**Kick-off: AC servo motor, 0.5 kW**

Our customer builds feed axes for a large machine-tool manufacturer and needs a servo motor for them, 20,000 a year. Its supply terms are reset every year, so the interfaces stay frozen and a motor from any batch must fit any axis.

**Ratings**
- 0.5 kW at 2000 rpm: 2.39 N·m continuous, 7.16 N·m peak, 3000 rpm maximum, from the customer's 200 V class three-phase amplifier.
- Absolute position, 262,144 steps a turn. Turns are still counted on the amplifier's battery when power is off.
- Cogging below 2 % of rated torque.
- 980 N radially and 490 N axially at the shaft's tip, together. The bearings as a set last 8,000 h at 2000 rpm without regreasing.

**Fits the machine**
- Flange 130 mm square, four M8 screws on a 145 mm circle, pilot 110 h7, 3 mm high.
- Shaft 24 h6, tip 55 mm from the mounting face, key 8 x 7 x 36, M8 thread in the end.
- Existing cables: a four-pole threaded power plug, shell size 18-10, and a ten-pole signal plug, both leaving on the same side.
- Room: 135 mm behind the mounting face and 125 mm from the axis on the plug side. Elsewhere the motor stays within the flange's outline.
- At most 5.5 kg.

**Surroundings and service**
- IP67 with both plugs on, the shaft passage excepted. Up to 40 °C, with coolant spray.
- The machine has its own holding brake.
- A fitter must be able to change the position sensor with hand tools, without unsoldering anything or disturbing the shaft's bearings.

**Our side**

We are a motor maker. The winding shop has needle winders only. Fine assembly is possible only in one small clean room, which complete motors can't enter.

## Design

## What the loads ask for

Rated power checks out: 2.39 N·m × 209 rad/s = 500 W. Three cases size the motor:

- 7.16 N·m peak sizes the magnetic circuit.
- 980 N at the tip, 55 mm in front of the flange, sizes the front bearing.
- 135 mm behind the flange sets the proportions.

The drive is direct. Since the machine holds the axis, there is no brake.

## Using the flange's width

| Choice | Taken | Alternative | Why it loses |
|---|---|---|---|
| Proportions | bore 78.6 mm, stack 26 mm | bore 60 mm | torque goes with D²L, so the stack grows to 45 mm and the motor ends at 137 mm |
| Winding | one coil per tooth, heads up to 10.7 mm high | coils across a pole, spanning π × 94 / 8 = 37 mm | heads near 20 mm at both ends also pass 135 mm |
| Front bearing | 63/28, 26.7 kN | 6206, about 20 kN | about 5,900 h on its own |
| Position sensor | unit with its own bearings | disc straight on the motor shaft | the shaft's tail moves more than one line of the disc |

The bearing seats also save length. The front bearing's boss, 76 mm across, stands inside the ring of coil heads.

## Torque from twelve coils and eight poles

At about 0.9 T in the gap a pole carries 0.46 mWb. With 260 turns and a winding factor of 0.866, that links 0.10 V·s. Torque is then 1.5 × 4 pole pairs × 0.10 × 4.1 A = 2.5 N·m at 2.9 A rms. Peak torque needs about 8.7 A. At 3000 rpm the same flux gives about 155 V between lines, and the winding's own drop brings that to 170 V at rated current, under 200 V.

Four coils of each phase lie in parallel, so a coil carries 0.73 A. Copper loss is 12 × 0.73² × 6.7 Ω = 43 W when warm.

The core is closed rings. A core of hinged segments could be packed tighter, but the needle reaches 54 % fill in a closed ring, which is enough, and a closed ring has no joints to spoil the bore. Neighbouring coils stay 2.2 mm apart for the needle.

Twelve slots and eight poles cog 24 times a turn, every 15°. The magnets therefore sit in two rows offset by 7.5°, half a period, so the main ripple cancels. An aramid band 0.2 mm thick keeps a magnet in place if its bond fails, at about 12 MPa at 3000 rpm against over 1,000 MPa, and leaves 0.6 mm of air.

## Carrying 980 N at the tip

The bearing centres are 67.5 mm apart and the front one is 70 mm from the tip.

- Front: 980 × 137.5 / 67.5 = 2.0 kN
- Rear: 980 × 70 / 67.5 = 1.0 kN

With 490 N of outward thrust, and 100 N from the wave washer behind the rear bearing, the front bearing's equivalent load is 0.56 × 2.0 + 1.9 × 0.59 = 2.24 kN, or about 14,000 h. The rear 6205 lasts about 22,000 h. As a set they reach about 9,100 h. A larger 6306, 72 mm outside, would touch the M4 threads on the cap's 76 mm screw circle.

The front bearing locates the shaft. Inward thrust passes through the circlip into the shield's shoulder. Outward thrust passes through the cap, at 590 / 4 = 148 N per M4 screw. The rear outer ring slides against a wave washer, so heat can't jam the pair.

The shaft's highest bending stress is in the undercut behind the output seat, 23.4 mm across: 980 N × 50 mm gives 39 MPa, or 117 MPa with a notch factor of 3, against about 250 MPa for C45 in rotating bending.

The rear bearing's load returns through the frame to the flange. It tilts the front joint with 1.02 kN × 65 mm = 66 N·m, about 0.3 kN on the worst of four M5 screws.

## Keeping a shrunk stator true

The stator, 120.1 mm, is shrunk into a seat of 119.96 mm. Of that 0.14 mm, a 45 K rise takes 120 × 11 × 10⁻⁶ × 45 = 0.06 mm, so with the seat at P7's upper limit 0.06 mm is left and the stator stays tight. If the frame overheats, a 3 mm spring pin takes the torque: 7.16 N·m / 58.3 mm = 123 N, against about 3.2 kN in single shear.

The shrink swells the frame's spigots by about 0.08 mm, twice their play in the shields. They are therefore finished with the stator in place. This is why the frame is open at both ends with a separate rear shield. In a pot-shaped housing the rear bearing seat would have to be finished through the wound stator's bore, with the chips falling among the coils.

## A sensor that doesn't feel the shaft

The disc has 2048 lines at a radius of 18 mm, a pitch of 0.055 mm. Under full radial load the shaft's tail moves an estimated 0.07 mm. So disc and mask share a base with two 6801 bearings, and only that unit goes through the clean room.

The hub sits on a 1:10 taper, held by one M4 screw, and a pin in the shaft sets its angle. A flat spring coupling stops the base from turning and lets it follow the shaft. Its leaves, 0.6 mm wide with about 10 mm free, see 3 × 190,000 × 0.6 × 0.07 / 10² = 240 MPa. Their fatigue life at the slot ends has to be worked out.

## Leads and seals

Coil ends rise into forks on four copper rings. Three leads run from the phase rings to the power receptacle, with enough slack to solder it outside its port. The earth lead has its own screw in the rear shield. Six wires join the sensor's plug to the signal receptacle, in folds that let the cover come away with the plug still in.

Both frame joints and the cover have O-rings of 1.2 mm cord in 0.94 mm of depth, a 22 % squeeze. Gaskets seal the receptacles. Screw threads in the housing castings end blind or lie outside the seals.

## Materials and processes at 20,000 a year

The housing castings weigh about 1.1 kg in aluminium. In iron they would add 1.1 × (7.2 / 2.7 − 1) = 1.8 kg and break the 5.5 kg limit.

| Pieces | Material | Process | What it asks of the shape |
|---|---|---|---|
| Frame, shields, cap, cover, encoder base | aluminium A380 | die cast, seats machined | draft, even walls, cored holes |
| Stator and rotor laminations, 52 each | electrical steel M400-50A | one progressive die | rotor sheet fits inside the stator's bore |
| Shaft | steel C45 | turned, milled, ground | grinding reliefs |
| Rotor end ring | steel C45 | turned, bore ground | plain ring |
| Slot liners | PET | die cut, creased | one strip per slot |
| End insulators, connection ring | PPS-GF40 | injection moulded | thin walls, straight pull |
| Star and phase rings | copper | stamped, rolled, tinned | flat strip with forks |
| Encoder hub | stainless steel 303 | turned, slot milled | bearing journal and taper in one clamping |
| Encoder coupling | stainless spring steel 301 | stamped | flat |
| Encoder board | FR4 | etched, placed, soldered | round, in a panel |

Bearings, magnets, keys, receptacles, code disc and fasteners are bought.

## Building it and servicing it

1. Stack and weld the core, insulate, wind, connect and varnish it.
2. Shrink it into the warm frame, then finish the spigots.
3. Screw on the rear shield.
4. Build the rotor with its bearings, front shield and cap, and guide it in from the front.
5. Solder and seat the power receptacle.
6. Push the tested sensor unit on its taper, with the hub's slot over the shaft's pin, fix it, plug it in and close the cover.

To change the sensor, a fitter takes off the cover, the plug, the hub screw and two base screws. An M6 screw then jacks the hub off its taper. On a plain taper the spare's hub could sit at any angle, and the commutation offset would have to be stored again, which takes more than hand tools. So a 1.5 mm pin in the shaft's tail fits a slot in the hub's end, and in the clean room each sensor unit has its zero set to that slot. This must be done with the coupling on, whose feet have 1.4° of play. The slot's play of 0.04 mm at a radius of 5.2 mm is 0.44°, and the base screws' play of 0.4 mm in their holes, at a radius of 29 mm, adds 0.79°. Together that is up to 4.9° electrical, and costs about 0.4 % of the torque. How closely a spare repeats the old offset has to be tested.

## Check against the brief

| Target | Verdict |
|---|---|
| 2.39 and 7.16 N·m, 3000 rpm at 200 V | to be tested; worked out at 2.5 N·m for 2.9 A |
| 262,144 steps, turns counted without power | to be tested; 2048 lines × 128. The modelled board still lacks its turn sensor, counter and line driver |
| Cogging below 2 % | to be tested |
| Bearings 8,000 h | fatigue life met, about 9,100 h for the set; the grease's life is still to be worked out |
| Flange, shaft, plugs | met: pilot 109.98 mm, holes on 145 mm, shaft 23.99 mm, tip at 55 mm, shell 18-10 and ten poles; the customer has yet to confirm the pin order |
| 135 mm behind the face | met, 118.5 mm |
| 125 mm on the plug side | met by the motor, 109 mm; whether the plugs fit in the 16 mm left has to be checked |
| Within the flange's outline elsewhere | met, 129.6 mm across the frame |
| 5.5 kg | met, 4.8 kg |
| IP67 | to be tested, once the bearing cap's joint has a seal |
| Full torque at 40 °C | to be tested; winding estimated at 115 °C |
| Sensor change | met for the mechanical work, no soldering; to be tested that a spare repeats the stored offset |

Weak spots still open:

- The coil ends pass close to the cut edges of the phase rings and rely on varnish; they need sleeves there.
- Each slot liner needs seven creases.
- Lead-ins at the rotor packs and copper rings are narrow for a robot and need wider chamfers.
- Some walls beside screw heads are thin; the front shield's hollows there must shrink.
- The shaft passage is an open 1 mm gap, so coolant can reach the front bearing's own seal. The cap needs an oil seal, unless the customer rules out coolant there.

design.py (build123d, millimetres) builds the pieces and their assembly, and ends with product, the parts list, where each made piece names the folder of its shop programs. Its other words: bodies: what moves as one, the first standing still; joins: how the copies of a body hold; joints: a tree, each at 0 in the pose drawn; flexible: thin and springy; cables: drawn only; order: each copy with the way it comes from, and how far; show: about six seconds of the product at work; stands: false if it is held, hung or bolted down; mounted: what a wall, door or bench holds; in_place: wound, tied or threaded where it sits; yearly: how many are made in a year; spec: the ratings, loads, sizes and flows of such a product; drives: what moves each axis; tools: tool points with their payload; tolerances: datums, sizes and fits that matter, by piece. Part 1 of 3:

FILE: design.py
"""AC servo motor, 0.5 kW at 2000 rpm, 130 mm flange: 12 teeth, 8 poles, optical absolute encoder.

Housings and shaft share one frame: z runs along the shaft from the flange face toward the tip,
x points to the receptacles and y to the label.
"""

import functools
import math

from build123d import *


# Stations along the axis
Z_TIP = 55
Z_FRAME_FRONT = -17.5
Z_FRAME_REAR = -53
Z_REAR = -79
Z_END = -118.5

# Common to the cast and turned pieces
STOCK = 0.4  # left on cast faces that are machined
LEAD_IN = 0.5
CORNER = 0.4  # turned inside corners
SPIGOT_PLAY = 0.04
CORE_DRAFT = 1.6
BOSS_DRAFT = 2
CAST_FILLET = 1.5
ROOT_R = 0.8

# Flange: 130 square, pilot 110 h7, four M8 screws on a 145 circle
FLANGE = 130
FLANGE_T = 12
FLANGE_CORNER_D = 165
FLANGE_DRAFT = 1
MOUNT_PCD = 145
MOUNT_D = 9
PILOT_D = 109.98
PILOT_H = 3
NOTCH_W = 12.6
NOTCH_DEPTH = 8
NOTCH_DRAFT = 3  # the die's halves shut on each other beside the notch at this angle

# Body: a round shell with a flat pad on each side
SHELL_D = 128
PAD_W = 83
PAD_ROOT_R = 4
PAD_EDGE_R = 1.5
NECK_ACROSS = 128.8
NECK_DRAFT = 2
FRAME_ACROSS = 129.6
FRAME_DRAFT = 0.8
REAR_ACROSS = 129.2
REAR_DRAFT = 1.2
REAR_EDGE_R = 0.8
TIE_PCD = 138
TIE_ANGLE = 60
TIE_HOLE = 5.5
TIE_THREAD = 11

# Frame: two slots above and below, eight grooves on each side
GROOVE_FLOOR_D = 127.6
GROOVE_W = 3.9
GROOVE_PITCH = 6
GROOVE_FIRST = 8.5
GROOVES = 4
GROOVE_R = 0.9
GROOVE_DRAFT = 0.6
SLOT_W = 8.6
SLOT_AT = 26
LABEL = (24, 27, 0.2)
LABEL_R = 1
LABEL_AT = (2, -36.5)

# Bearing cap
CAP_D = 87.6
CAP_RECESS_D = 88
Z_CAP_FACE = 2.5
Z_CAP_SEAT = -4.5
CAP_WELL = ((44.4, -1.5), (42, -2.8))  # diameter and floor of the two steps round the shaft: no oil seal is fitted
CAP_BORE = 30
CAP_RELIEF_D = 58  # clears the bearing's inner ring and circlip
Z_CAP_RELIEF = -4
CAP_PCD = 76
CAP_HOLE = 4.5
CAP_NOTCH_W = 11
CAP_THREAD = 8.6
POCKET_RADII = (25.8, 39)
POCKET_DEPTH = 4.5
POCKET_DRAFT = 5
POCKET_R = 1.6
CAP_RIB = 5.2
CAP_SPOKE = 20.4

# Bearings as bore, outside, width, inner ring, seal
# Under 980 N at the tip they carry 2.0 and 1.0 kN, and each lasts about 20,000 h at 2000 rpm
FRONT_BEARING = (28, 68, 18, 39.5, 59)  # 63/28, C 26.7 kN
REAR_BEARING = (25, 52, 15, 33.6, 44)  # 6205, C 14 kN
Z_FRONT_BEARING = -6
SHIM = (67.9, 55, 0.5)  # DIN 988, picked at assembly so that the seated cap nips the outer ring by 0.02 to 0.07
Z_CAP_SPIGOT = Z_FRONT_BEARING + SHIM[2]
Z_REAR_BEARING = -75
Z_FRONT_SHOULDER = Z_FRONT_BEARING - FRONT_BEARING[2]
WAVE_WASHER = (51.6, 43.5, 0.6, 2.4)  # outside, inside, sheet, working height; 4.8 when free
Z_SPRING_SEAT = Z_REAR_BEARING - REAR_BEARING[2] - WAVE_WASHER[3]
REAR_SEAT_D = 52.02  # H7: the outer ring floats

# Spigots, seals and the inside of the shields
SPIGOT_D = 124.2  # the frame's spigots are finished with the stator in, which swells them by 0.08
SPIGOT_L = 6
SPIGOT_FACE = 4.5
SPIGOT_AIR = 0.3
SEAL_CORD = 1.2
FRAME_SEAL_D = 122
COVER_SEAL_D = 65
SEAL_AT = 3  # from the joint face: the land that centres lies before the groove
SEAL_GROOVE_W = 1.6
SEAL_GROOVE_DEPTH = 0.94
FRONT_BOSS_D = 76
FRONT_SHOULDER_D = 60
FRONT_SHOULDER_T = 1.5
FRONT_STEP_D = 95
Z_FRONT_WALL = -9.3
Z_PILOT_WALL = -4.4
CAP_BOSS_D = 8
CAP_BOSS_R = 2
Z_CAP_BOSS = -16
FRONT_RIBS = 8
REAR_RIBS = 4  # between the terminals of the connection ring
RIB_T = 4
RIB_DRAFT = 3
Z_FRONT_RIB = -10.9
CORING_PCD = 134.4  # hollows in the corners of the pads
CORING_ANGLES = {"shield": 31, "frame": 32.5}
CORING = (11, 6)
CORING_FLOOR = 3.5
FLANGE_CORING = (9, 4)  # and beside the mounting holes
FLANGE_CORING_AT = (58, 44)
REAR_BORE = 118.6
REAR_BOSS_D = 61
REAR_LIP_D = 43
Z_REAR_BOSS = -71
Z_REAR_WALL = -75
Z_REAR_RIB = -72
REAR_CORING = (72, -84.5)  # diameter and floor of the hollow round the bearing boss
EARTH_AT = (34.5, 180)  # radius, angle
EARTH_BOSS_D = 9
Z_EARTH = -71.5
EARTH_THREAD = 7.5
EARTH_AIM = EARTH_AT[1] + 95

STATOR_SEAT_D = 119.96  # the middle of 120 P7: the seat stays tight when the frame is hot
STATOR_D = 120.1  # shrunk into the frame; about 0.06 of the grip is lost at working heat
STATOR_BORE = 78.6
SHEET = 0.5
SHEETS = 52
STACK = SHEET * SHEETS
Z_STACK_FRONT = -26.5
Z_STACK_REAR = Z_STACK_FRONT - STACK
TEETH = 12
TOOTH_W = 11
TOOTH_SHOE = 41  # from the axis to the back of the shoe
TOOTH_YOKE = 53  # and to the yoke
SLOT_OPENING = 2.6
SLOT_R = 0.4
SEAMS = 6
SEAM_R = 1.5
PIN = (3, 12, 0.6, 0.6, 0.36)  # ISO 8752: size, length, wall, taper, slot. It clocks the stator, and takes its torque if the frame overheats
PIN_AT = (58.3, 165)  # radius, angle
PIN_NOTCH = 3.2
PIN_LUG = (55.4, 8)  # inner radius, width
Z_PIN_LUG = (Z_STACK_REAR - 0.5, Z_FRAME_REAR - SPIGOT_L + 0.2)
LINER = 0.25  # class F polyester laminate, one piece round each slot
LINER_PLAY = 0.03
LINER_R = 0.25
LINER_END = 2.8  # it stands out of both ends of the core: the least creepage from winding to iron
LINER_FLAP = 4  # its edges lie in the slot opening during winding, and are then folded in over the coils
INSULATOR_DRAFT = 0.5
INSULATOR_WALL = (1.5, 11.5)  # thickness, height
INNER_CHEEK = (1.2, 19.2, 8.5)  # thickness, width, height
SADDLE_R = 0.7
SADDLE_H = LINER_END + SADDLE_R
PEG = (2.5, 3)  # diameter, length
PEG_FOOT_D = 4.6
PEG_ANGLE = 45
PEG_PCD = 111.2
PEG_SLOT = (3.2, 2.7)  # length, width: radial slots centre the insulator, whatever it shrinks
COIL_GAP = 2.2  # between neighbours, for the winding needle
COIL_INSET = 0.45  # from shoe and yoke
TURNS = 260  # they fill 54% of the coil's section, over the enamel
WIRE_D = 0.355
BUS_SECTION = (0.8, 2.4)
BUS_PITCH = 3.5
BUS_RADII = {name: 42.5 + k * BUS_PITCH for k, name in enumerate(("U", "W", "V", "Star"))}
BUS_GAP = 10  # degrees
BUS_FORK = (3.2, 5.4, 0.7, 2)  # width, height, slit, depth of the slit: it stands clear of the ribs and takes one coil end
BUS_LUG = (4.4, 6.4, 1.8)  # width, height, hole: it takes the lead
COIL_END_ANGLE = 3  # from the tooth's middle
COIL_END_INSET = 0.9  # the wire comes up on the inner side of its ring
CARRIER_RADII = (40, 54.9)
CARRIER_FLOOR = 1.5
CARRIER_RIB_H = 2.8
CARRIER_GROOVE = 1
CARRIER_WINDOW = (1.2, 2.4)
CARRIER_LUG = (1.2, 2, 2.5)
CARRIER_LUG_AT = 53.9
Z_CARRIER = Z_STACK_REAR - INSULATOR_WALL[1]
LEAD_D = 2
LEAD_LANES = {"U": (120, 57.2), "W": (-120, 57.2), "V": (150, 59.4), "Earth": (-150, 59.4)}  # angle at which a lead leaves the rings, radius round the rear shield
LEAD_WAVE = (18, 12, 7)  # degrees to the first crest and from crest to trough, height of its corners
Z_LEADS = Z_CARRIER - CARRIER_FLOOR - BUS_LUG[1] + BUS_LUG[0] / 2

# Rotor
POLES = 8
CORE_D = 71
CORE_BORE = 30
MAGNET_T = 3
MAGNET_EDGE_T = 1.2
MAGNET_ARC = 38
MAGNET_CROWN = 16
MAGNET_L = 12.9
SKEW = 7.5  # between the two rows; the rear one of the core's two packs is turned over
RIDGE = (4, 0.7)
STACKING_PCD = 50
STACKING_D = 5
INTERLOCK = (3, 0.25, 0.02)  # diameter, height and grip of the half-sheared pegs that the die presses into the next sheet
BAND_T = 0.2
END_RING = (40, 4)  # outside, width: it is pressed up against the packs, whatever their length

# Shaft: end 24 h6 with a DIN 6885 key 8 x 7 and an M8 centre thread
SHAFT_D = 23.99
SHAFT_CHAMFER = 1
Z_COLLAR = 5
COLLAR_D = 27.9
UNDERCUT_W = 3
RELIEF = (1, 0.3)  # grinding relief: width, depth
KEY_W, KEY_H, KEYWAY_DEPTH = 8, 7, 4
KEYWAY_W = 7.97  # P9
KEY_L = 36
Z_KEY = Z_TIP - 5 - KEY_L / 2
KEY_TURN = 25
TIP_THREAD = 20
FRONT_JOURNAL_D = 28.01  # k5; the sizes from here on lie inside
SHOULDER_D = 36
CORE_SEAT_D = 30.04  # plain to its end, so that the packs may be a sheet longer or shorter
Z_CORE_SEAT_END = Z_STACK_REAR - END_RING[1] - 1
ROTOR_KEY_L = 20
Z_ROTOR_KEY = Z_STACK_FRONT - STACK / 2
SPACER_D = 29.8  # it guides the packs on
REAR_JOURNAL_D = 25.01  # k5
Z_REAR_JOURNAL_END = Z_REAR_BEARING - REAR_BEARING[2] - LEAD_IN
TAIL_D = 9
TAIL_TAPER = 1 / 10  # on the diameter; it centres and drives the encoder's hub
Z_TAPER = -92
Z_TAIL_END = -100
TAIL_THREAD = 9
HUB_PIN = (1.5, 4)  # diameter, length: it fixes the angle of the encoder's hub
HUB_PIN_AT = (1.8, Z_TAPER - 0.8)  # its inner end from the axis, and its place along it: beyond the hub screw's end
CIRCLIP_T, CIRCLIP_GROOVE_D, CIRCLIP_GROOVE_W = 1.5, 26.6, 1.6  # DIN 471, 28 x 1.5
Z_JOURNAL = Z_FRONT_BEARING + CIRCLIP_GROOVE_W / 2

# Encoder cover
COVER_D = 72.6
COVER_DRAFT = 1
COVER_EDGE_R = 2
COVER_SEAT_D = 67.2
COVER_RING_D = 80
COVER_BORE = COVER_SEAT_D - 2 * STOCK
COVER_END_T = 3
COVER_FOOT_T = 3.5
COVER_PCD = 84
COVER_ANGLE = 30
COVER_EAR_D = 8
COVER_THREAD = 7.5
Z_COVER = -88.5
M3_HOLE = 3.4

GASKET_T = 1
GASKET_SET = 0.8
POWER = dict(flange=35, holes=27, thick=3.2, barrel=28.6, high=22.3, mouth=23.5, rear=25, deep=7, insert=21, face=8, pin=2.4, cup=3.8, tail=13, port=26)  # MS3102, shell 18
SIGNAL = dict(flange=24, holes=18, thick=2.2, barrel=16, high=14, mouth=13.4, rear=14, deep=4, insert=12, face=4, pin=1, cup=1.6, tail=7.5, port=15)
INSERT_BEAD = 0.5
POWER_PAD = 86
Z_POWER = Z_FRAME_REAR - POWER["flange"] / 2
POWER_PINS = {"U": (0, -4.8), "V": (4.8, 0), "W": (0, 4.8), "Earth": (-4.8, 0)}  # along y and z
POWER_THREAD = 7
BOX_W = 36.5
PORT_R = 8
SLIDE_L = 30
BOX_ROOT = 48.5
BOX_WALL = 3.5
BOX_R = 2
SIGNAL_PAD = 41
SIGNAL_PAD_W = 26
Z_SIGNAL = -104
SIGNAL_PITCH = 2.6
SIGNAL_PINS = [((i - (n - 1) / 2) * SIGNAL_PITCH, row * SIGNAL_PITCH) for row, n in ((1, 3), (0, 4), (-1, 3)) for i in range(n)]
SIGNAL_THREAD = 5.8

# Encoder: a unit on bearings of its own, built and tested in a clean room. It comes off whole, by the hub screw and the two base screws
# Its heights count rearward from its seat
Z_ENCODER = -95.5
BASE_PCD = 58
BASE_ANGLE = 150
BASE_PAD_D = 6.4
BASE_THREAD = 7.5
# Four leaves let the base follow the shaft's run-out, play and growth, and keep it from turning
COUPLING = (51, 47, 6)  # width, length, corner
COUPLING_T = 0.3
COUPLING_LEAF = (28, 0.6)  # length, width; the slot behind it is as wide
COUPLING_WINDOW = (39, COUPLING_LEAF[0], 1)
COUPLING_EAR = 7
COUPLING_TAB = 6
FOOT_PCD = 32.8
ENCODER_BEARING = (12, 21, 5, 14.9, 18.4)  # 6801
ENCODER_SHIM = (20.98, 17, 0.5)  # between the outer rings, picked so that SCAN_GAP holds within 0.05
BEARING_HEIGHTS = (-3, -3 + ENCODER_BEARING[2] + ENCODER_SHIM[2])
BASE_D = 50.6
BASE_ROOM_D = 45.6
BASE_BOSS_D = 26
BASE_SEAT_D = 21.02
BASE_LIP = (18.6, 1)  # bore, thickness
DECK_T = 3
RIM_AIR = 1  # under the board
POST_PCD = 53
POST_ANGLE = 60
POST_D = 6.4
DOWEL = (2, 8)
DOWEL_PCD = 52
DOWEL_BOSS_D = 5
TRACK_R = 18
LAMP_D = 4.7
LAMP_BORE = 4.8
LAMP_HEIGHTS = (2.8, 8.8)
LAMP_RIM = (5.4, 0.3)
LAMP_SLEEVE_D = 8
LAMP_LEGS = (3.5, 1.27, 0.45, 1.5)  # length, half pitch, wire, height
HUB_D = 11.98  # bonded in its bearings, so that the taper's grip leaves their clearance
HUB_GRIP = 0.01  # as its screw draws it up the taper
HUB_SHOULDER = (14.4, 0.5)
HUB_FLANGE_D = 20
HUB_PILOT_D = 15.6  # the disc floats on it until its track runs true within 0.003 in the bearings, and is then bonded
HUB_WELL = (9.5, 9)  # diameter, floor
HUB_SLOT = (1.54, 2)  # width, depth: for the shaft's pin
JACK_D = 6  # an M6 screw in the hub's floor bears on the shaft's end and lifts the hub off its taper
DISC_D, DISC_BORE, DISC_T, DISC_AT = 44, 16, 1, 10  # its tracks lie on the flange's side
COUNT_MAGNET = (22, 1)
SCAN_GAP = 0.2
MASK = (6, 8, 0.5)  # bonded over the lamp in an optical jig, within 0.01 of its place from the bearing seat's axis
DECK_AT = DISC_AT - SCAN_GAP - MASK[2]
HUB_HEIGHTS = (Z_ENCODER - Z_TAPER, DISC_AT + DISC_T + COUNT_MAGNET[1])
ARRAY = (5, 5, 0.9)  # QFN-32 with a glass lid
BOARD_D = 60
BOARD_T = 1.6
BOARD_AT = HUB_HEIGHTS[1] + 0.6
BOARD_BORE = 10
BOARD_HOLE = 3.2
BOARD_DOWEL_HOLE = 2.1
BOARD_NOTCH_R = 5  # over each base screw, and for the wires to the receptacle
SOCKET_AT = -17.5
LAMP_SOCKET_AT = (27.7, 30)  # radius, angle
SOCKET = (3.7, 3, 6)  # JST ZH: depth, width beyond that of its ways, length
PLUG = (2.2, 1, 5)
SIGNAL_WAYS, LAMP_WAYS = 6, 2
PLUG_GRIP = 0.04
PLUG_PITCH = 1.5
PLUG_SEAT = 2.5

PITCH = {3: 0.5, 4: 0.7, 5: 0.8, 6: 1, 8: 1.25}
DRILL_PAST = {3: 1, 4: 1.3, 5: 2.4, 8: 4}  # tap drill beyond the thread
DRILL_POINT = 140
CAP_SCREW = {3: (5.5, 2.5), 4: (7, 3), 5: (8.5, 4)}  # ISO 4762: head, key
LOCK_WASHER = {3: (6.2, 1.3, 0.8), 4: (7.6, 1.5, 0.9), 5: (9.2, 1.8, 1.2)}  # DIN 127 B: outside, section, thickness
WASHER_M3, WASHER_M4 = (7, 3.2, 0.5), (9, 4.3, 0.8)  # ISO 7089
TERMINAL = dict(hole=4.3, ring=8, thick=0.75, neck=7, barrel=3.3, crimp=4.8, sleeve=4.3, long=10)

BOTTOM = (Align.CENTER, Align.CENTER, Align.MIN)
TOP = (Align.CENTER, Align.CENTER, Align.MAX)


def polar(radius, angle):
    return radius * math.cos(math.radians(angle)), radius * math.sin(math.radians(angle))


def ring_of(pcd, count, start):
    return [polar(pcd / 2, start + 360 * k / count) for k in range(count)]


def square_of(side, u=0, v=0):
    return [(u + a * side / 2, v + b * side / 2) for a, b in ((1, 1), (-1, 1), (-1, -1), (1, -1))]


def lean(length, draft):
    return abs(length) * math.tan(math.radians(draft))


def forward(z):
    return Plane.XY.offset(z)


def rearward(z):
    return Plane((0, 0, z), x_dir=(1, 0, 0), z_dir=(0, 0, -1))


MOUNT_HOLES = ring_of(MOUNT_PCD, 4, 45)
TIE_HOLES = ring_of(TIE_PCD, 4, TIE_ANGLE)
CAP_HOLES = ring_of(CAP_PCD, 4, 45)
COVER_HOLES = ring_of(COVER_PCD, 4, COVER_ANGLE)
BASE_HOLES = ring_of(BASE_PCD, 2, BASE_ANGLE)
BASE_PADS = [(x, -y) for x, y in BASE_HOLES]  # in the rear shield
FEET = ring_of(FOOT_PCD, 2, BASE_ANGLE - 90)
DOWELS = ring_of(DOWEL_PCD, 2, 90)
BOARD_NOTCHES = [polar(BASE_D / 2 + BOARD_NOTCH_R, angle) for angle in (0, BASE_ANGLE, BASE_ANGLE + 180)]
POSTS = ring_of(POST_PCD, 3, POST_ANGLE)
POWER_HOLES = square_of(POWER["holes"], 0, Z_POWER)
SIGNAL_HOLES = square_of(SIGNAL["holes"], 0, Z_SIGNAL)
TOOTH_ANGLES = [(k + 0.5) * 360 / TEETH for k in range(TEETH)]
SEAM_SPOTS = ring_of(STATOR_D + 1, SEAMS, TOOTH_ANGLES[0])
PIN_NOTCH_ENDS = [polar(r, PIN_AT[1]) for r in (PIN_AT[0] - 0.3, STATOR_D / 2)]
PEGS = ring_of(PEG_PCD, 4, PEG_ANGLE)
PEG_SLOT_ENDS = [ring_of(PEG_PCD + way * (PEG_SLOT[0] - PEG_SLOT[1]), len(PEGS), PEG_ANGLE) for way in (-1, 1)]
STACKING_HOLES = ring_of(STACKING_PCD, 4, 45)
INTERLOCKS = ring_of(STACKING_PCD, 4, 0)


def outline(points):
    """A closed sketch through (u, v) or (u, v, corner radius)."""
    with BuildSketch() as sketch:
        Polygon(*[p[:2] for p in points], align=None)
        for u, v, radius in (p for p in points if len(p) == 3):
            fillet(sketch.vertices().sort_by_distance((u, v, 0))[0], radius)
    return sketch.sketch


def section(points):
    """Half of a round shape, through (r, z) or (r, z, corner radius)."""
    return Plane.XZ * outline(points)


def cut_section(path, z):
    """What a lathe takes off between a path and the height z."""
    return section([*path, (path[-1][0], z), (path[0][0], z)])


def bore_section(path):
    """What a lathe takes out between a path and the axis."""
    return section([*path, (0, path[-1][1]), (0, path[0][1])])


def groove_section(d, z_low, width, depth):
    return section([(d / 2 - depth, z_low), (d / 2 + 1, z_low), (d / 2 + 1, z_low + width), (d / 2 - depth, z_low + width)])


def tapped(d, depth):
    """A blind tapped hole that runs from z = 0 downward."""
    core, end = (d - PITCH[d]) / 2, depth + DRILL_PAST[d]
    with BuildPart() as hole:
        revolve(section([(0, 0), (d / 2, 0), (d / 2, -depth), (core, -depth), (core, -end), (0, -end - lean(core, 90 - DRILL_POINT / 2))]), Axis.Z)
    return hole.part


def body_outline(across):
    with BuildSketch() as sketch:
        Circle(SHELL_D / 2)
        Rectangle(across, PAD_W)
        Rectangle(PAD_W, across)
        fillet([v for v in sketch.vertices() if abs(math.hypot(v.X, v.Y) - SHELL_D / 2) < 0.01], PAD_ROOT_R)
        fillet([v for v in sketch.vertices() if abs(max(abs(v.X), abs(v.Y)) - across / 2) < 0.01], PAD_EDGE_R)
    return sketch.sketch


def pocket(sketch, plane, depth, draft, radius):
    """A drafted hollow that starts in a plane and has a rounded floor."""
    with BuildPart() as hollow:
        extrude(plane * sketch, amount=depth, taper=draft)
        fillet(hollow.edges().group_by(Axis(plane.origin, plane.z_dir))[-1], radius)
    return hollow.part


def rib(plane, r_from, r_to, height):
    """A drafted rib along +x, with fillets at its root."""
    top, foot = RIB_T / 2, RIB_T / 2 + lean(height, RIB_DRAFT)
    side = [(foot + ROOT_R + 0.1, -0.3), (foot + ROOT_R + 0.1, 0), (foot, 0, ROOT_R), (top, height, ROOT_R)]
    with BuildPart() as web:
        extrude(Plane.YZ.offset(r_from) * outline([*side, *[(-u, *rest) for u, *rest in side[::-1]]]), amount=r_to - r_from, dir=(1, 0, 0))
    return plane * web.part


def corings(plane, depth):
    """The hollows in a shield's four corners that have no screw."""
    with BuildSketch() as mouths:
        with PolarLocations(CORING_PCD / 2, 4, CORING_ANGLES["shield"] * plane.z_dir.Z):
            SlotOverall(*CORING, rotation=90)
    return pocket(mouths.sketch, plane, depth, BOSS_DRAFT, ROOT_R)


def core_pin(plane, d, depth):
    """A cored hole."""
    with BuildPart() as pin:
        revolve(section([(0, 0), (d / 2, 0), (d / 2 - lean(depth, BOSS_DRAFT), depth, 0.6), (0, depth)]), Axis.Z)
    return plane * pin.part


def slot_outline(length, width):
    with BuildSketch() as sketch:
        SlotOverall(length, width)
    return sketch.sketch


def notch_outline(at, width):
    """A slot with a round end that opens toward +x."""
    return Pos(at + width / 2, 0) * slot_outline(2 * width, width)


def boss(plane, d, height, root=ROOT_R, crown=None):
    """A drafted round boss with a fillet at its root."""
    r, edge = d / 2 + lean(height, BOSS_DRAFT), (d / 2, height, crown) if crown else (d / 2, height)
    with BuildPart() as stud:
        revolve(section([(0, -0.5), (r + root + 0.1, -0.5), (r + root + 0.1, 0), (r, 0, root), edge, (0, height)]), Axis.Z)
    return plane * stud.part


def spigot_path(d, z_joint, way, r_out):
    """From inside a spigot's end, over its lead-in, to the rim of the joint face."""
    r, end = (d - SPIGOT_PLAY) / 2, z_joint + way * SPIGOT_L
    return [(r - SPIGOT_FACE, end), (r - LEAD_IN, end), (r, end - way * 2 * LEAD_IN), (r, z_joint, CORNER), (r_out, z_joint)]


def recess_path(d, z_joint, way):
    """The seat for a spigot."""
    r, floor = d / 2, z_joint + way * (SPIGOT_L + SPIGOT_AIR)
    return [(r + 0.6, z_joint - way * 0.8), (r, z_joint + way * 0.8), (r, floor, CORNER), (r - 1.5, floor)]


def seal_z(z_joint, way):
    return z_joint + way * (SEAL_AT + SEAL_GROOVE_W / 2)


def seal_groove(d, z_joint, way):
    return groove_section(d, seal_z(z_joint, way) - SEAL_GROOVE_W / 2, SEAL_GROOVE_W, SEAL_GROOVE_DEPTH)


def spigot_blank(d, z_joint, way):
    """A spigot as cast, solid to the axis."""
    return boss((forward if way > 0 else rearward)(z_joint + way * STOCK), d + 2 * STOCK, SPIGOT_L, CORNER)


# Front shield
FRONT_FACE_PATH = [(CAP_RECESS_D / 2 - 2, PILOT_H), (PILOT_D / 2 - LEAD_IN, PILOT_H), (PILOT_D / 2, PILOT_H - LEAD_IN), (PILOT_D / 2, 0, CORNER), (FLANGE_CORNER_D / 2 + 1, 0)]
FRONT_BORE_PATH = [
    (CAP_RECESS_D / 2 + 1.3, PILOT_H + 1), (CAP_RECESS_D / 2, PILOT_H - 0.3), (CAP_RECESS_D / 2, Z_CAP_SEAT, CORNER),
    (FRONT_BEARING[1] / 2 + LEAD_IN, Z_CAP_SEAT), (FRONT_BEARING[1] / 2, Z_CAP_SEAT - LEAD_IN),
    (FRONT_BEARING[1] / 2, Z_FRONT_SHOULDER, CORNER), (FRONT_SHOULDER_D / 2 - 1, Z_FRONT_SHOULDER),
]
FRONT_JOINT_PATH = [(SPIGOT_D / 2 - 2, Z_FRAME_FRONT), (FLANGE_CORNER_D / 2 - 4, Z_FRAME_FRONT)]
Z_FRONT_BOSS = Z_FRONT_SHOULDER - FRONT_SHOULDER_T


def screw_notches():
    """In the flange's edges, for the heads of the housing screws."""
    notch = pocket(notch_outline(0, NOTCH_W), rearward(STOCK), NOTCH_DEPTH + STOCK, NOTCH_DRAFT, 0.8)
    return [Location((x, y, 0), 90 * (k + 1)) * notch for k, (x, y) in enumerate(TIE_HOLES)]


@functools.cache
def front_shield_casting():
    z_joint = Z_FRAME_FRONT - STOCK
    r_shell, r_step, r_boss = SPIGOT_D / 2 - STOCK, FRONT_STEP_D / 2, FRONT_BOSS_D / 2
    r_recess, r_seat, r_shoulder = CAP_RECESS_D / 2 - STOCK, FRONT_BEARING[1] / 2 - STOCK + 0.1, FRONT_SHOULDER_D / 2
    with BuildPart() as shield:
        with BuildSketch(rearward(STOCK)):
            Rectangle(FLANGE, FLANGE)
            Circle(FLANGE_CORNER_D / 2, mode=Mode.INTERSECT)
        extrude(amount=FLANGE_T + STOCK, taper=FLANGE_DRAFT)
        extrude(rearward(-FLANGE_T) * body_outline(NECK_ACROSS), amount=-FLANGE_T - Z_FRAME_FRONT + STOCK, taper=NECK_DRAFT)
        add(boss(forward(STOCK), PILOT_D + 2 * STOCK, PILOT_H))
        # Room for the coil ends, bearing boss, ribs, screw bosses and cored holes
        revolve(section([
            (0, z_joint), (r_shell, z_joint), (r_shell - lean(z_joint - Z_PILOT_WALL, BOSS_DRAFT), Z_PILOT_WALL, ROOT_R),
            (r_step + lean(Z_FRONT_WALL - Z_PILOT_WALL, RIB_DRAFT), Z_PILOT_WALL, ROOT_R), (r_step, Z_FRONT_WALL, CAST_FILLET), (0, Z_FRONT_WALL),
        ]), Axis.Z, mode=Mode.SUBTRACT)
        add(boss(rearward(Z_FRONT_WALL), FRONT_BOSS_D, Z_FRONT_WALL - Z_FRONT_BOSS))
        with PolarLocations(0, FRONT_RIBS):
            add(rib(rearward(Z_PILOT_WALL), r_boss - 1, r_shell, Z_PILOT_WALL - Z_FRONT_RIB))
        with Locations(*CAP_HOLES):
            add(boss(rearward(Z_FRONT_WALL), CAP_BOSS_D, Z_FRONT_WALL - Z_CAP_BOSS, crown=CAP_BOSS_R))
            add(core_pin(rearward(Z_CAP_SEAT + STOCK), 4 - PITCH[4] - 0.2, CAP_THREAD), mode=Mode.SUBTRACT)
        add(corings(forward(z_joint), -CORING_FLOOR - z_joint), mode=Mode.SUBTRACT)
        hollow = pocket(Pos(FLANGE_CORING_AT) * slot_outline(*FLANGE_CORING), forward(-FLANGE_T), FLANGE_T - CORING_FLOOR, BOSS_DRAFT, ROOT_R)
        with PolarLocations(0, 4):
            add([hollow, hollow.mirror(Plane.XZ)], mode=Mode.SUBTRACT)
        with Locations(*TIE_HOLES):
            add(core_pin(forward(z_joint), TIE_HOLE - STOCK, -NOTCH_DEPTH - 1.5 - z_joint), mode=Mode.SUBTRACT)
        with Locations(*MOUNT_HOLES):
            add(core_pin(forward(-FLANGE_T), MOUNT_D - STOCK, FLANGE_T - 1), mode=Mode.SUBTRACT)
        # Cored recess and bearing seat
        revolve(bore_section([
            (r_recess, PILOT_H + STOCK), (r_recess - lean(PILOT_H - Z_CAP_SEAT, BOSS_DRAFT), Z_CAP_SEAT + STOCK, 1),
            (r_seat, Z_CAP_SEAT + STOCK), (r_seat - lean(Z_FRONT_SHOULDER - Z_CAP_SEAT, CORE_DRAFT), Z_FRONT_SHOULDER + STOCK, 1),
            (r_shoulder + 0.2, Z_FRONT_SHOULDER + STOCK), (r_shoulder, Z_FRONT_BOSS),
        ]), Axis.Z, mode=Mode.SUBTRACT)
        add(screw_notches(), mode=Mode.SUBTRACT)
    return shield.part


def make_front_shield():
    with BuildPart() as shield:
        add(front_shield_casting())
        revolve(cut_section(FRONT_FACE_PATH, PILOT_H + 2), Axis.Z, mode=Mode.SUBTRACT)
        revolve(bore_section(FRONT_BORE_PATH), Axis.Z, mode=Mode.SUBTRACT)
        revolve(cut_section(FRONT_JOINT_PATH, Z_FRONT_BOSS), Axis.Z, mode=Mode.SUBTRACT)
        revolve(section([*recess_path(SPIGOT_D, Z_FRAME_FRONT, 1), (SPIGOT_D / 2 - 1.5, Z_FRAME_FRONT - 0.8)]), Axis.Z, mode=Mode.SUBTRACT)
        with Locations(*MOUNT_HOLES):
            Hole(MOUNT_D / 2)
        with Locations(*TIE_HOLES):
            Hole(TIE_HOLE / 2)
        with Locations(*[(x, y, Z_CAP_SEAT) for x, y in CAP_HOLES]):
            add(tapped(4, CAP_THREAD), mode=Mode.SUBTRACT)
    return shield.part


# Bearing cap: the ribbed disc that clamps the front bearing's outer ring
CAP_SPIGOT_R = (FRONT_BEARING[1] - 2 * SPIGOT_PLAY) / 2
CAP_SPIGOT_PATH = [
    (CAP_RELIEF_D / 2 - 2, Z_CAP_SPIGOT), (CAP_SPIGOT_R - 0.3, Z_CAP_SPIGOT), (CAP_SPIGOT_R, Z_CAP_SPIGOT + 0.3),
    (CAP_SPIGOT_R, Z_CAP_SEAT, CORNER), (CAP_D / 2 - LEAD_IN, Z_CAP_SEAT), (CAP_D / 2 + LEAD_IN, Z_CAP_SEAT + 2 * LEAD_IN),
]
CAP_BORE_PATH = [
    (CAP_RELIEF_D / 2, Z_CAP_SPIGOT - 1), (CAP_RELIEF_D / 2, Z_CAP_RELIEF, CORNER), (CAP_BORE / 2 + 0.3, Z_CAP_RELIEF),
    (CAP_BORE / 2, Z_CAP_RELIEF + 0.3), (CAP_BORE / 2, CAP_WELL[1][1] + 1),
]
Z_CAP_PARTING = Z_CAP_SEAT - STOCK


@functools.cache
def bearing_cap_casting():
    r, r_bore, z_low = CAP_D / 2, CAP_BORE / 2 - STOCK, Z_CAP_SPIGOT - STOCK
    r_in, r_out, z_relief = CAP_RELIEF_D / 2 - STOCK, CAP_SPIGOT_R + STOCK, Z_CAP_RELIEF - STOCK
    (mouth, z_step), (well, z_floor) = CAP_WELL
    with BuildSketch() as window:
        Circle(POCKET_RADII[1])
        Circle(POCKET_RADII[0], mode=Mode.SUBTRACT)
        spoke = CAP_SPOKE / math.sqrt(2)
        Polygon((spoke + CAP_RIB / 2, CAP_RIB / 2), (r, CAP_RIB / 2), (r, r - spoke), align=None, mode=Mode.INTERSECT)
        fillet(window.vertices(), POCKET_R)
    hollow = pocket(window.sketch, rearward(Z_CAP_FACE), POCKET_DEPTH, POCKET_DRAFT, 0.8)
    with BuildPart() as cap:
        revolve(section([
            (r_bore - 0.15, z_floor), (well / 2 - 0.15, z_floor, 0.5), (well / 2, z_step), (mouth / 2 - lean(Z_CAP_FACE - z_step, POCKET_DRAFT), z_step, 0.5), (mouth / 2, Z_CAP_FACE),
            (r - lean(Z_CAP_FACE - Z_CAP_PARTING, BOSS_DRAFT), Z_CAP_FACE, 0.5), (r, Z_CAP_PARTING),
            (r_out + 0.2, Z_CAP_PARTING), (r_out, z_low), (r_in, z_low), (r_in - 0.2, z_relief), (r_bore, z_relief),
        ]), Axis.Z)
        with PolarLocations(0, 4):
            add([hollow, hollow.mirror(Plane.XZ)], mode=Mode.SUBTRACT)
        with PolarLocations(0, 4, 45):
            add(pocket(notch_outline(CAP_PCD / 2, CAP_NOTCH_W), rearward(Z_CAP_FACE), POCKET_DEPTH, BOSS_DRAFT + 2, 0.8), mode=Mode.SUBTRACT)
    return cap.part


def make_bearing_cap():
    with BuildPart() as cap:
        add(bearing_cap_casting())
        revolve(cut_section(CAP_SPIGOT_PATH, Z_CAP_SPIGOT - 1), Axis.Z, mode=Mode.SUBTRACT)
        revolve(bore_section(CAP_BORE_PATH), Axis.Z, mode=Mode.SUBTRACT)
        with Locations(*CAP_HOLES):
            Hole(CAP_HOLE / 2)
    return cap.part


# Frame
FRAME_ENDS = ((Z_FRAME_FRONT, 1), (Z_FRAME_REAR, -1))  # joint face, and the way that its spigot points
FRAME_SPIGOT_PATHS = [spigot_path(SPIGOT_D, z, way, FLANGE_CORNER_D / 2 - 4) for z, way in FRAME_ENDS]
Z_FRAME_MOUTH, Z_FRAME_TAIL = Z_FRAME_FRONT + SPIGOT_L, Z_FRAME_REAR - SPIGOT_L
FRAME_BORE_PATH = [
    (STATOR_SEAT_D / 2 + 1, Z_FRAME_MOUTH + 1), (STATOR_SEAT_D / 2, Z_FRAME_MOUTH - 1), (STATOR_SEAT_D / 2, Z_STACK_REAR), (REAR_BORE / 2 - 1, Z_STACK_REAR),
]


def channel(at, width):
    """A lengthwise groove in the pad on +x, whose floor follows the shell."""
    with BuildPart() as groove:
        with BuildSketch(forward(Z_FRAME_REAR - STOCK - 1)) as mouth:
            with Locations((FLANGE / 2, at)):
                Rectangle(FLANGE / 4, width)
            Circle(GROOVE_FLOOR_D / 2 - lean(Z_FRAME_REAR - Z_FRAME_FRONT, FRAME_DRAFT), mode=Mode.SUBTRACT)
            fillet(mouth.vertices(), GROOVE_R)
        extrude(amount=Z_FRAME_FRONT - Z_FRAME_REAR + 2 * STOCK + 1, taper=GROOVE_DRAFT)
    return groove.part


def tie_pins(end):
    """The screw holes are cored from both ends by pins that meet in the middle."""
    r, half = (5 - PITCH[5]) / 2, (Z_FRAME_FRONT - Z_FRAME_REAR) / 2 + STOCK
    return [Pos(x, y) * (end * Cone(r, r - lean(half, GROOVE_DRAFT), half, align=BOTTOM, mode=Mode.PRIVATE)) for x, y in TIE_HOLES]


@functools.cache
def frame_casting():
    z_front, z_rear = Z_FRAME_FRONT + STOCK, Z_FRAME_REAR - STOCK
    z_mouth, z_tail, r_seat, r_rear = Z_FRAME_MOUTH + STOCK, Z_FRAME_TAIL - STOCK, STATOR_SEAT_D / 2 - 0.25, REAR_BORE / 2
    grooves = [channel(side * (GROOVE_FIRST + k * GROOVE_PITCH), GROOVE_W) for side in (1, -1) for k in range(GROOVES)]
    slots = [channel(side * SLOT_AT, SLOT_W) for side in (1, -1)]
    with BuildPart() as frame:
        extrude(rearward(z_front) * body_outline(FRAME_ACROSS), amount=z_front - z_rear, taper=FRAME_DRAFT)
        add([spigot_blank(SPIGOT_D, z, way) for z, way in FRAME_ENDS])
        with PolarLocations(0, 2):
            add(grooves, mode=Mode.SUBTRACT)
        with PolarLocations(0, 2, 90):
            add(slots, mode=Mode.SUBTRACT)
        # Bore, lug for the stator's pin and cored holes
        revolve(bore_section([(r_seat, z_mouth), (r_rear, Z_PIN_LUG[0]), (r_rear + lean(Z_PIN_LUG[0] - z_tail, RIB_DRAFT), z_tail)]), Axis.Z, mode=Mode.SUBTRACT)
        with BuildSketch(rearward(Z_PIN_LUG[0])):
            with PolarLocations(PIN_LUG[0], 1, -PIN_AT[1]):
                RectangleRounded(STATOR_SEAT_D / 2 + 0.7 - PIN_LUG[0], PIN_LUG[1], CAST_FILLET, align=(Align.MIN, Align.CENTER))
        extrude(amount=Z_PIN_LUG[0] - Z_PIN_LUG[1], taper=BOSS_DRAFT)
        for end in (rearward(z_front), forward(z_rear)):
            with Locations(*ring_of(CORING_PCD, 4, CORING_ANGLES["frame"])):
                add(core_pin(end, CORING[1], (z_front - z_rear - CORING_FLOOR) / 2), mode=Mode.SUBTRACT)
            add(tie_pins(end), mode=Mode.SUBTRACT)
    return frame.part


def make_frame():
    with BuildPart() as frame:
        add(frame_casting())
        for path, (z, way) in zip(FRAME_SPIGOT_PATHS, FRAME_ENDS):
            revolve(cut_section(path, z + way * (SPIGOT_L + 1)), Axis.Z, mode=Mode.SUBTRACT)
            revolve(seal_groove(SPIGOT_D, z, way), Axis.Z, mode=Mode.SUBTRACT)
        revolve(bore_section(FRAME_BORE_PATH), Axis.Z, mode=Mode.SUBTRACT)
        with Locations((0, 0, Z_STACK_REAR)):
            Cylinder(STATOR_SEAT_D / 2 + RELIEF[1], RELIEF[0], align=BOTTOM, mode=Mode.SUBTRACT)
        with Locations((*polar(*PIN_AT), Z_PIN_LUG[1] - 1)):
            Cylinder(PIN[0] / 2, Z_STACK_REAR - Z_PIN_LUG[1] + 1, align=BOTTOM, mode=Mode.SUBTRACT)
        with Locations(*TIE_HOLES):
            Hole((5 - PITCH[5]) / 2)
        with Locations(*[Location((x, y, z), (turn, 0, 0)) for x, y in TIE_HOLES for z, turn in ((Z_FRAME_FRONT, 0), (Z_FRAME_REAR, 180))]):
            add(tapped(5, TIE_THREAD), mode=Mode.SUBTRACT)
    return frame.part


# Rear shield
REAR_JOINT_PATH = [(SPIGOT_D / 2 - 2, Z_FRAME_REAR), (POWER_PAD + 4, Z_FRAME_REAR)]
REAR_BORE_PATH = [
    (REAR_SEAT_D / 2 + 1 + LEAD_IN, Z_REAR_BOSS + 1), (REAR_SEAT_D / 2, Z_REAR_BOSS - LEAD_IN), (REAR_SEAT_D / 2, Z_SPRING_SEAT, 0.2),
    (REAR_LIP_D / 2, Z_SPRING_SEAT), (REAR_LIP_D / 2, Z_ENCODER),
]
COVER_FOOT_R = COVER_PCD / 2 + COVER_EAR_D / 2 + 1.5
Z_SPIGOT_END = Z_COVER - SPIGOT_L
COVER_SPIGOT_PATH = [((COVER_SEAT_D - SPIGOT_PLAY) / 2 - 2 * LEAD_IN, Z_SPIGOT_END - 2 * LEAD_IN), *spigot_path(COVER_SEAT_D, Z_COVER, -1, COVER_FOOT_R)[2:]]
Z_REAR_PARTING = Z_FRAME_REAR + STOCK


def power_port():
    """The cored passage from the receptacle's pad to the motor's inside."""
    mouth, grown = POWER_PAD + SLIDE_L, lean(SLIDE_L + POWER["deep"], CORE_DRAFT)
    with BuildSketch() as sketch:
        RectangleRounded(POWER["port"] + 2 * grown, POWER["port"] + 2 * grown, PORT_R + grown)
    return pocket(sketch.sketch, Plane((mouth, 0, Z_POWER), x_dir=(0, 1, 0), z_dir=(-1, 0, 0)), mouth - BOX_ROOT - BOX_WALL, CORE_DRAFT, CAST_FILLET)


def rear_shield_room():
    """The inside, with its ribs and earth boss."""
    r_shell, r_boss, (coring, z_floor) = SPIGOT_D / 2 - STOCK, REAR_BOSS_D / 2, REAR_CORING
    r_seat, r_lip = REAR_SEAT_D / 2 - STOCK + 0.1, REAR_LIP_D / 2 - STOCK
    with BuildPart() as room:
        revolve(section([
            (0, Z_REAR_PARTING), (r_shell, Z_REAR_PARTING), (r_shell - lean(Z_REAR_PARTING - Z_REAR_WALL, CORE_DRAFT), Z_REAR_WALL, ROOT_R),
            (coring / 2 + lean(Z_REAR_WALL - z_floor, RIB_DRAFT), Z_REAR_WALL, ROOT_R), (coring / 2, z_floor, CAST_FILLET),
            (r_boss + lean(Z_REAR_BOSS - z_floor, RIB_DRAFT), z_floor, CAST_FILLET), (r_boss, Z_REAR_BOSS), (r_seat, Z_REAR_BOSS),
            (r_seat - lean(Z_REAR_BOSS - Z_SPRING_SEAT, CORE_DRAFT), Z_SPRING_SEAT + STOCK, 1), (r_lip, Z_SPRING_SEAT + STOCK), (r_lip - 0.2, Z_SPIGOT_END), (0, Z_SPIGOT_END),
        ]), Axis.Z)
        with PolarLocations(0, REAR_RIBS):
            add(rib(forward(z_floor - 1), r_boss - 1, r_shell, Z_REAR_RIB - z_floor + 1), mode=Mode.SUBTRACT)
        with Locations(polar(*EARTH_AT)):
            add(boss(forward(z_floor - 1), EARTH_BOSS_D, Z_EARTH - z_floor + 1), mode=Mode.SUBTRACT)
    return room.part


@functools.cache
def rear_shield_casting():
    z_ring, z_box = Z_COVER - STOCK, Z_FRAME_REAR - POWER["flange"]
    with BuildPart() as shield:
        extrude(rearward(Z_REAR_PARTING) * body_outline(REAR_ACROSS), amount=Z_REAR_PARTING - Z_REAR, taper=REAR_DRAFT)
        fillet(shield.edges().group_by(Axis.Z)[0], REAR_EDGE_R)
        # Box for the power receptacle, spigot of the encoder cover and pads of the encoder
        with BuildSketch(rearward(Z_REAR_PARTING)):
            with Locations((POWER_PAD + 1, 0)):
                RectangleRounded(POWER_PAD + 2 - BOX_ROOT, BOX_W, BOX_R, align=(Align.MAX, Align.CENTER))
        extrude(amount=Z_REAR_PARTING - z_box, taper=REAR_DRAFT)
        add(boss(rearward(Z_REAR), COVER_RING_D, Z_REAR - z_ring))
        with Locations(*COVER_HOLES):
            add(boss(rearward(Z_REAR), COVER_EAR_D, Z_REAR - z_ring))
        add(boss(rearward(z_ring), COVER_SEAT_D + 2 * STOCK, z_ring - Z_SPIGOT_END, CORNER))
        with Locations(*BASE_PADS):
            add(boss(rearward(Z_SPIGOT_END), BASE_PAD_D, Z_SPIGOT_END - Z_ENCODER + STOCK, 0.5))
        # Inside and cored holes
        add(rear_shield_room(), mode=Mode.SUBTRACT)
        with Locations(polar(*EARTH_AT)):
            add(core_pin(rearward(Z_EARTH), 4 - PITCH[4] - 0.2, EARTH_THREAD + 1), mode=Mode.SUBTRACT)
        add(corings(rearward(Z_REAR_PARTING), Z_REAR_PARTING - Z_REAR - CORING_FLOOR), mode=Mode.SUBTRACT)
        with Locations(*TIE_HOLES):
            add([core_pin(end, TIE_HOLE - STOCK, (Z_REAR_PARTING - Z_REAR - 1.5) / 2) for end in (rearward(Z_REAR_PARTING), forward(Z_REAR))], mode=Mode.SUBTRACT)
        add(power_port(), mode=Mode.SUBTRACT)
    return shield.part


def make_rear_shield():
    with BuildPart() as shield:
        add(rear_shield_casting())
        revolve(cut_section(REAR_JOINT_PATH, Z_FRAME_REAR + 1), Axis.Z, mode=Mode.SUBTRACT)
        revolve(bore_section(recess_path(SPIGOT_D, Z_FRAME_REAR, -1)), Axis.Z, mode=Mode.SUBTRACT)
        revolve(bore_section(REAR_BORE_PATH), Axis.Z, mode=Mode.SUBTRACT)
        revolve(cut_section(COVER_SPIGOT_PATH, Z_ENCODER - 1), Axis.Z, mode=Mode.SUBTRACT)
        revolve(seal_groove(COVER_SEAT_D, Z_COVER, -1), Axis.Z, mode=Mode.SUBTRACT)
        split(bisect_by=forward(Z_ENCODER), keep=Keep.TOP)
        split(bisect_by=Plane.YZ.offset(POWER_PAD), keep=Keep.BOTTOM)
        with Locations(*TIE_HOLES):
            Hole(TIE_HOLE / 2)
        with Locations(*[Location((x, y, Z_COVER), (180, 0, 0)) for x, y in COVER_HOLES]):
            add(tapped(3, COVER_THREAD), mode=Mode.SUBTRACT)
        with Locations(*[Location((x, y, Z_ENCODER), (180, 0, 0)) for x, y in BASE_PADS]):
            add(tapped(3, BASE_THREAD), mode=Mode.SUBTRACT)
        with Locations(*[Location((POWER_PAD, y, z), (0, 90, 0)) for y, z in POWER_HOLES]):
            add(tapped(3, POWER_THREAD), mode=Mode.SUBTRACT)
        with Locations((*polar(*EARTH_AT), Z_EARTH)):
            add(tapped(4, EARTH_THREAD), mode=Mode.SUBTRACT)
    return shield.part


# Encoder cover
COVER_SEAT_PATH = recess_path(COVER_SEAT_D, Z_COVER, -1)
Z_COVER_PARTING = Z_COVER + STOCK


def signal_port():
    """The cored opening for the encoder's receptacle."""
    r, inside = SIGNAL["port"] / 2, SIGNAL_PAD - COVER_BORE / 2 + 3
    with BuildPart() as port:
        with Locations(Plane((SIGNAL_PAD - inside, 0, Z_SIGNAL), z_dir=(1, 0, 0))):
            Cone(r - lean(inside, BOSS_DRAFT), r + lean(SLIDE_L, BOSS_DRAFT), inside + SLIDE_L, align=BOTTOM)
    return port.part


@functools.cache
def encoder_cover_casting():
    z_inside = Z_END + COVER_END_T
    with BuildPart() as cover:
        revolve(section([(0, Z_COVER_PARTING), (COVER_D / 2, Z_COVER_PARTING), (COVER_D / 2 - lean(Z_END - Z_COVER, COVER_DRAFT), Z_END, COVER_EDGE_R), (0, Z_END)]), Axis.Z)
        # Foot with four ears, and the receptacle's pad
        for (x, y), d in [((0, 0), COVER_RING_D), *[(spot, COVER_EAR_D) for spot in COVER_HOLES]]:
            with Locations((x, y, Z_COVER_PARTING)):
                Cone(d / 2 - lean(COVER_FOOT_T + STOCK, RIB_DRAFT), d / 2, COVER_FOOT_T + STOCK, align=TOP)
        with BuildSketch(rearward(Z_COVER_PARTING)):
            with Locations((SIGNAL_PAD + 1, 0)):
                RectangleRounded(SIGNAL_PAD_W / 2, SIGNAL_PAD_W + 2, CAST_FILLET, align=(Align.MAX, Align.CENTER))
        extrude(amount=Z_COVER_PARTING - Z_END, taper=COVER_DRAFT)
        revolve(bore_section([(COVER_BORE / 2, Z_COVER_PARTING), (COVER_BORE / 2 - lean(Z_COVER_PARTING - z_inside, CORE_DRAFT), z_inside, CAST_FILLET), (1, z_inside)]), Axis.Z, mode=Mode.SUBTRACT)
        add(signal_port(), mode=Mode.SUBTRACT)
    return cover.part


def make_encoder_cover():
    with BuildPart() as cover:
        add(encoder_cover_casting())
        split(bisect_by=forward(Z_COVER), keep=Keep.BOTTOM)
        revolve(bore_section(COVER_SEAT_PATH), Axis.Z, mode=Mode.SUBTRACT)
        split(bisect_by=Plane.YZ.offset(SIGNAL_PAD), keep=Keep.BOTTOM)
        with Locations(*COVER_HOLES):
            Hole(M3_HOLE / 2)
        with Locations(*[Location((SIGNAL_PAD, y, z), (0, 90, 0)) for y, z in SIGNAL_HOLES]):
            add(tapped(3, SIGNAL_THREAD), mode=Mode.SUBTRACT)
    return cover.part


def make_rating_label():
    with BuildPart() as label:
        with BuildSketch():
            RectangleRounded(*LABEL[:2], LABEL_R)
        extrude(amount=LABEL[2])
    return label.part

# Shaft: ground seats as diameter, from, to
SHAFT_SEATS = [
    (SHAFT_D, Z_COLLAR + UNDERCUT_W, Z_TIP),
    (FRONT_JOURNAL_D, Z_FRONT_SHOULDER + RELIEF[0], Z_FRONT_BEARING),
    (CORE_SEAT_D, Z_CORE_SEAT_END, Z_STACK_FRONT - RELIEF[0]),
    (REAR_JOURNAL_D, Z_REAR_JOURNAL_END, Z_REAR_BEARING - RELIEF[0]),
]
# Grooves as root diameter, lower edge, width
SHAFT_GROOVES = [
    (SHAFT_D - 2 * RELIEF[1], Z_COLLAR, UNDERCUT_W),
    (CIRCLIP_GROOVE_D, Z_FRONT_BEARING, CIRCLIP_GROOVE_W),
    (FRONT_JOURNAL_D - 2 * RELIEF[1], Z_FRONT_SHOULDER, RELIEF[0]),
    (CORE_SEAT_D - 2 * RELIEF[1], Z_STACK_FRONT - RELIEF[0], RELIEF[0]),
    (REAR_JOURNAL_D - 2 * RELIEF[1], Z_REAR_BEARING - RELIEF[0], RELIEF[0]),
]


def step(d, z_from, z_to, lead=LEAD_IN):
    """One diameter of a shaft, with the lead-in at its start."""
    return [(d / 2 - lead, z_from), (d / 2, z_from + math.copysign(lead, z_to - z_from)), (d / 2, z_to)]


def taper(z, more=0):
    """The point at z on the tail's cone."""
    return (TAIL_D + more - TAIL_TAPER * (Z_TAPER - z)) / 2, z


def shaft_paths(grinding=0):
    """The outline from the tip and from the tail to the middle shoulder."""
    r_end, r_tail, r_journal = taper(Z_TAIL_END, grinding)[0], (TAIL_D + grinding) / 2, (FRONT_JOURNAL_D + grinding) / 2
    front = [
        *step(SHAFT_D + grinding, Z_TIP, Z_COLLAR, SHAFT_CHAMFER), *step(COLLAR_D, Z_COLLAR, Z_JOURNAL),
        (r_journal, Z_JOURNAL - LEAD_IN), (r_journal, Z_FRONT_SHOULDER), *step(SHOULDER_D, Z_FRONT_SHOULDER, Z_STACK_FRONT + LEAD_IN),
    ]
    rear = [
        (r_end - LEAD_IN, Z_TAIL_END), taper(Z_TAIL_END + LEAD_IN, grinding), (r_tail, Z_TAPER), (r_tail, Z_REAR_JOURNAL_END, 1),
        *step(REAR_JOURNAL_D + grinding, Z_REAR_JOURNAL_END, Z_REAR_BEARING), *step(SPACER_D, Z_REAR_BEARING, Z_CORE_SEAT_END - 1, 0.3),
        ((CORE_SEAT_D + grinding) / 2, Z_CORE_SEAT_END), ((CORE_SEAT_D + grinding) / 2, Z_STACK_FRONT), (SHOULDER_D / 2 - LEAD_IN, Z_STACK_FRONT),
    ]
    return front, rear


KEYWAYS = [(SHAFT_D / 2 - KEYWAY_DEPTH, Z_KEY, KEY_L), (CORE_BORE / 2 - KEYWAY_DEPTH, Z_ROTOR_KEY, ROTOR_KEY_L)]  # floor, middle, length
CENTRE_D = {8: 9, 4: 4.6}  # 60 degree centres of the two tapped ends


def key_plane(floor, z):
    return Plane((0, floor, z), x_dir=(0, 0, 1), z_dir=(0, 1, 0))


def make_shaft():
    front, rear = shaft_paths()
    with BuildPart() as shaft:
        revolve(section([(0, Z_TAIL_END), *rear, *front[::-1], (0, Z_TIP)]), Axis.Z)
        for d, z, width in SHAFT_GROOVES:
            revolve(groove_section(d + 4, z, width, 2), Axis.Z, mode=Mode.SUBTRACT)
        for floor, z, length in KEYWAYS:
            with BuildSketch(key_plane(floor, z)):
                SlotOverall(length, KEYWAY_W)
            extrude(amount=KEY_H, mode=Mode.SUBTRACT)
        for plane, d, depth in ((forward(Z_TIP), 8, TIP_THREAD), (rearward(Z_TAIL_END), 4, TAIL_THREAD)):
            with Locations(plane):
                add(tapped(d, depth), mode=Mode.SUBTRACT)
                Cone(0, CENTRE_D[d] / 2, lean(CENTRE_D[d] / 2, 60), align=TOP, mode=Mode.SUBTRACT)
        with Locations(key_plane(*HUB_PIN_AT)):
            Cylinder(HUB_PIN[0] / 2, HUB_PIN[1], align=BOTTOM, mode=Mode.SUBTRACT)
    return shaft.part


def make_key(length):
    with BuildPart() as key:
        with BuildSketch():
            SlotOverall(length, KEY_W)
        extrude(amount=KEY_H)
        chamfer(key.edges().group_by(Axis.Z)[0] + key.edges().group_by(Axis.Z)[-1], 0.3)
    return key.part


HALF_SLOT = 180 / TEETH


def on_tooth(u, v):
    """From along and across a tooth to the frame of the slot beside it."""
    point = Vector(u, v).rotate(Axis.Z, -HALF_SLOT)
    return point.X, point.Y


def along_slot(u, y):
    """Where a face of the slot, u from the axis and square to its tooth, lies y off the slot's middle."""
    return u / math.cos(math.radians(HALF_SLOT)) - lean(y, HALF_SLOT), -y


def both_sides(side, middle):
    return [*side, middle, *[(p[0], -p[1], *p[2:]) for p in side[::-1]]]


def stator_slot():
    """One slot, about the x axis, open toward the bore."""
    corners = (along_slot(TOOTH_SHOE, SLOT_OPENING / 2), on_tooth(TOOTH_SHOE, TOOTH_W / 2), on_tooth(TOOTH_YOKE, TOOTH_W / 2))
    return both_sides([(STATOR_BORE / 2 - 1.5, -SLOT_OPENING / 2), *[(*p, SLOT_R) for p in corners]], (*along_slot(TOOTH_YOKE, 0), SLOT_R))


def make_stator_lamination():
    with BuildPart() as sheet:
        with BuildSketch():
            Circle(STATOR_D / 2)
            Circle(STATOR_BORE / 2, mode=Mode.SUBTRACT)
            with PolarLocations(0, TEETH):
                add(outline(stator_slot()), mode=Mode.SUBTRACT)
            with Locations(*SEAM_SPOTS):
                Circle(SEAM_R, mode=Mode.SUBTRACT)  # grooves for the laser seams
            SlotCenterPoint(PIN_NOTCH_ENDS[1], PIN_NOTCH_ENDS[0], PIN_NOTCH, mode=Mode.SUBTRACT)
            with PolarLocations(PEG_PCD / 2, len(PEGS), PEG_ANGLE):
                SlotOverall(*PEG_SLOT, mode=Mode.SUBTRACT)  # for the insulators
        extrude(amount=SHEET)
    return sheet.part


def make_rotor_lamination():
    with BuildPart() as sheet:
        with BuildSketch():
            Circle(CORE_D / 2)
            with PolarLocations(CORE_D / 2, POLES, SKEW / 2 + 180 / POLES):
                RectangleRounded(2 * RIDGE[1], RIDGE[0], 0.3)  # ridges that locate the magnets
            Circle(CORE_BORE / 2, mode=Mode.SUBTRACT)
            RectangleRounded(KEY_W + 0.04, CORE_BORE / 2 + KEY_H - KEYWAY_DEPTH + 0.3, 0.3, align=(Align.CENTER, Align.MIN), mode=Mode.SUBTRACT)
            with Locations(*STACKING_HOLES):
                Circle(STACKING_D / 2, mode=Mode.SUBTRACT)
        extrude(amount=SHEET)
        with Locations(*INTERLOCKS):
            Cylinder((INTERLOCK[0] + INTERLOCK[2]) / 2, SHEET + INTERLOCK[1], align=BOTTOM)
            Cylinder(INTERLOCK[0] / 2, INTERLOCK[1], align=BOTTOM, mode=Mode.SUBTRACT)
    return sheet.part


END_RING_BORE_PATH = [(CORE_BORE / 2 + 0.3, END_RING[1]), (CORE_BORE / 2, END_RING[1] - 0.3), (CORE_BORE / 2, 0)]


def make_rotor_end_ring():
    outside, width = END_RING
    with BuildPart() as ring:
        revolve(section([*END_RING_BORE_PATH, (outside / 2, 0), (outside / 2, width)]), Axis.Z)
    return ring.part
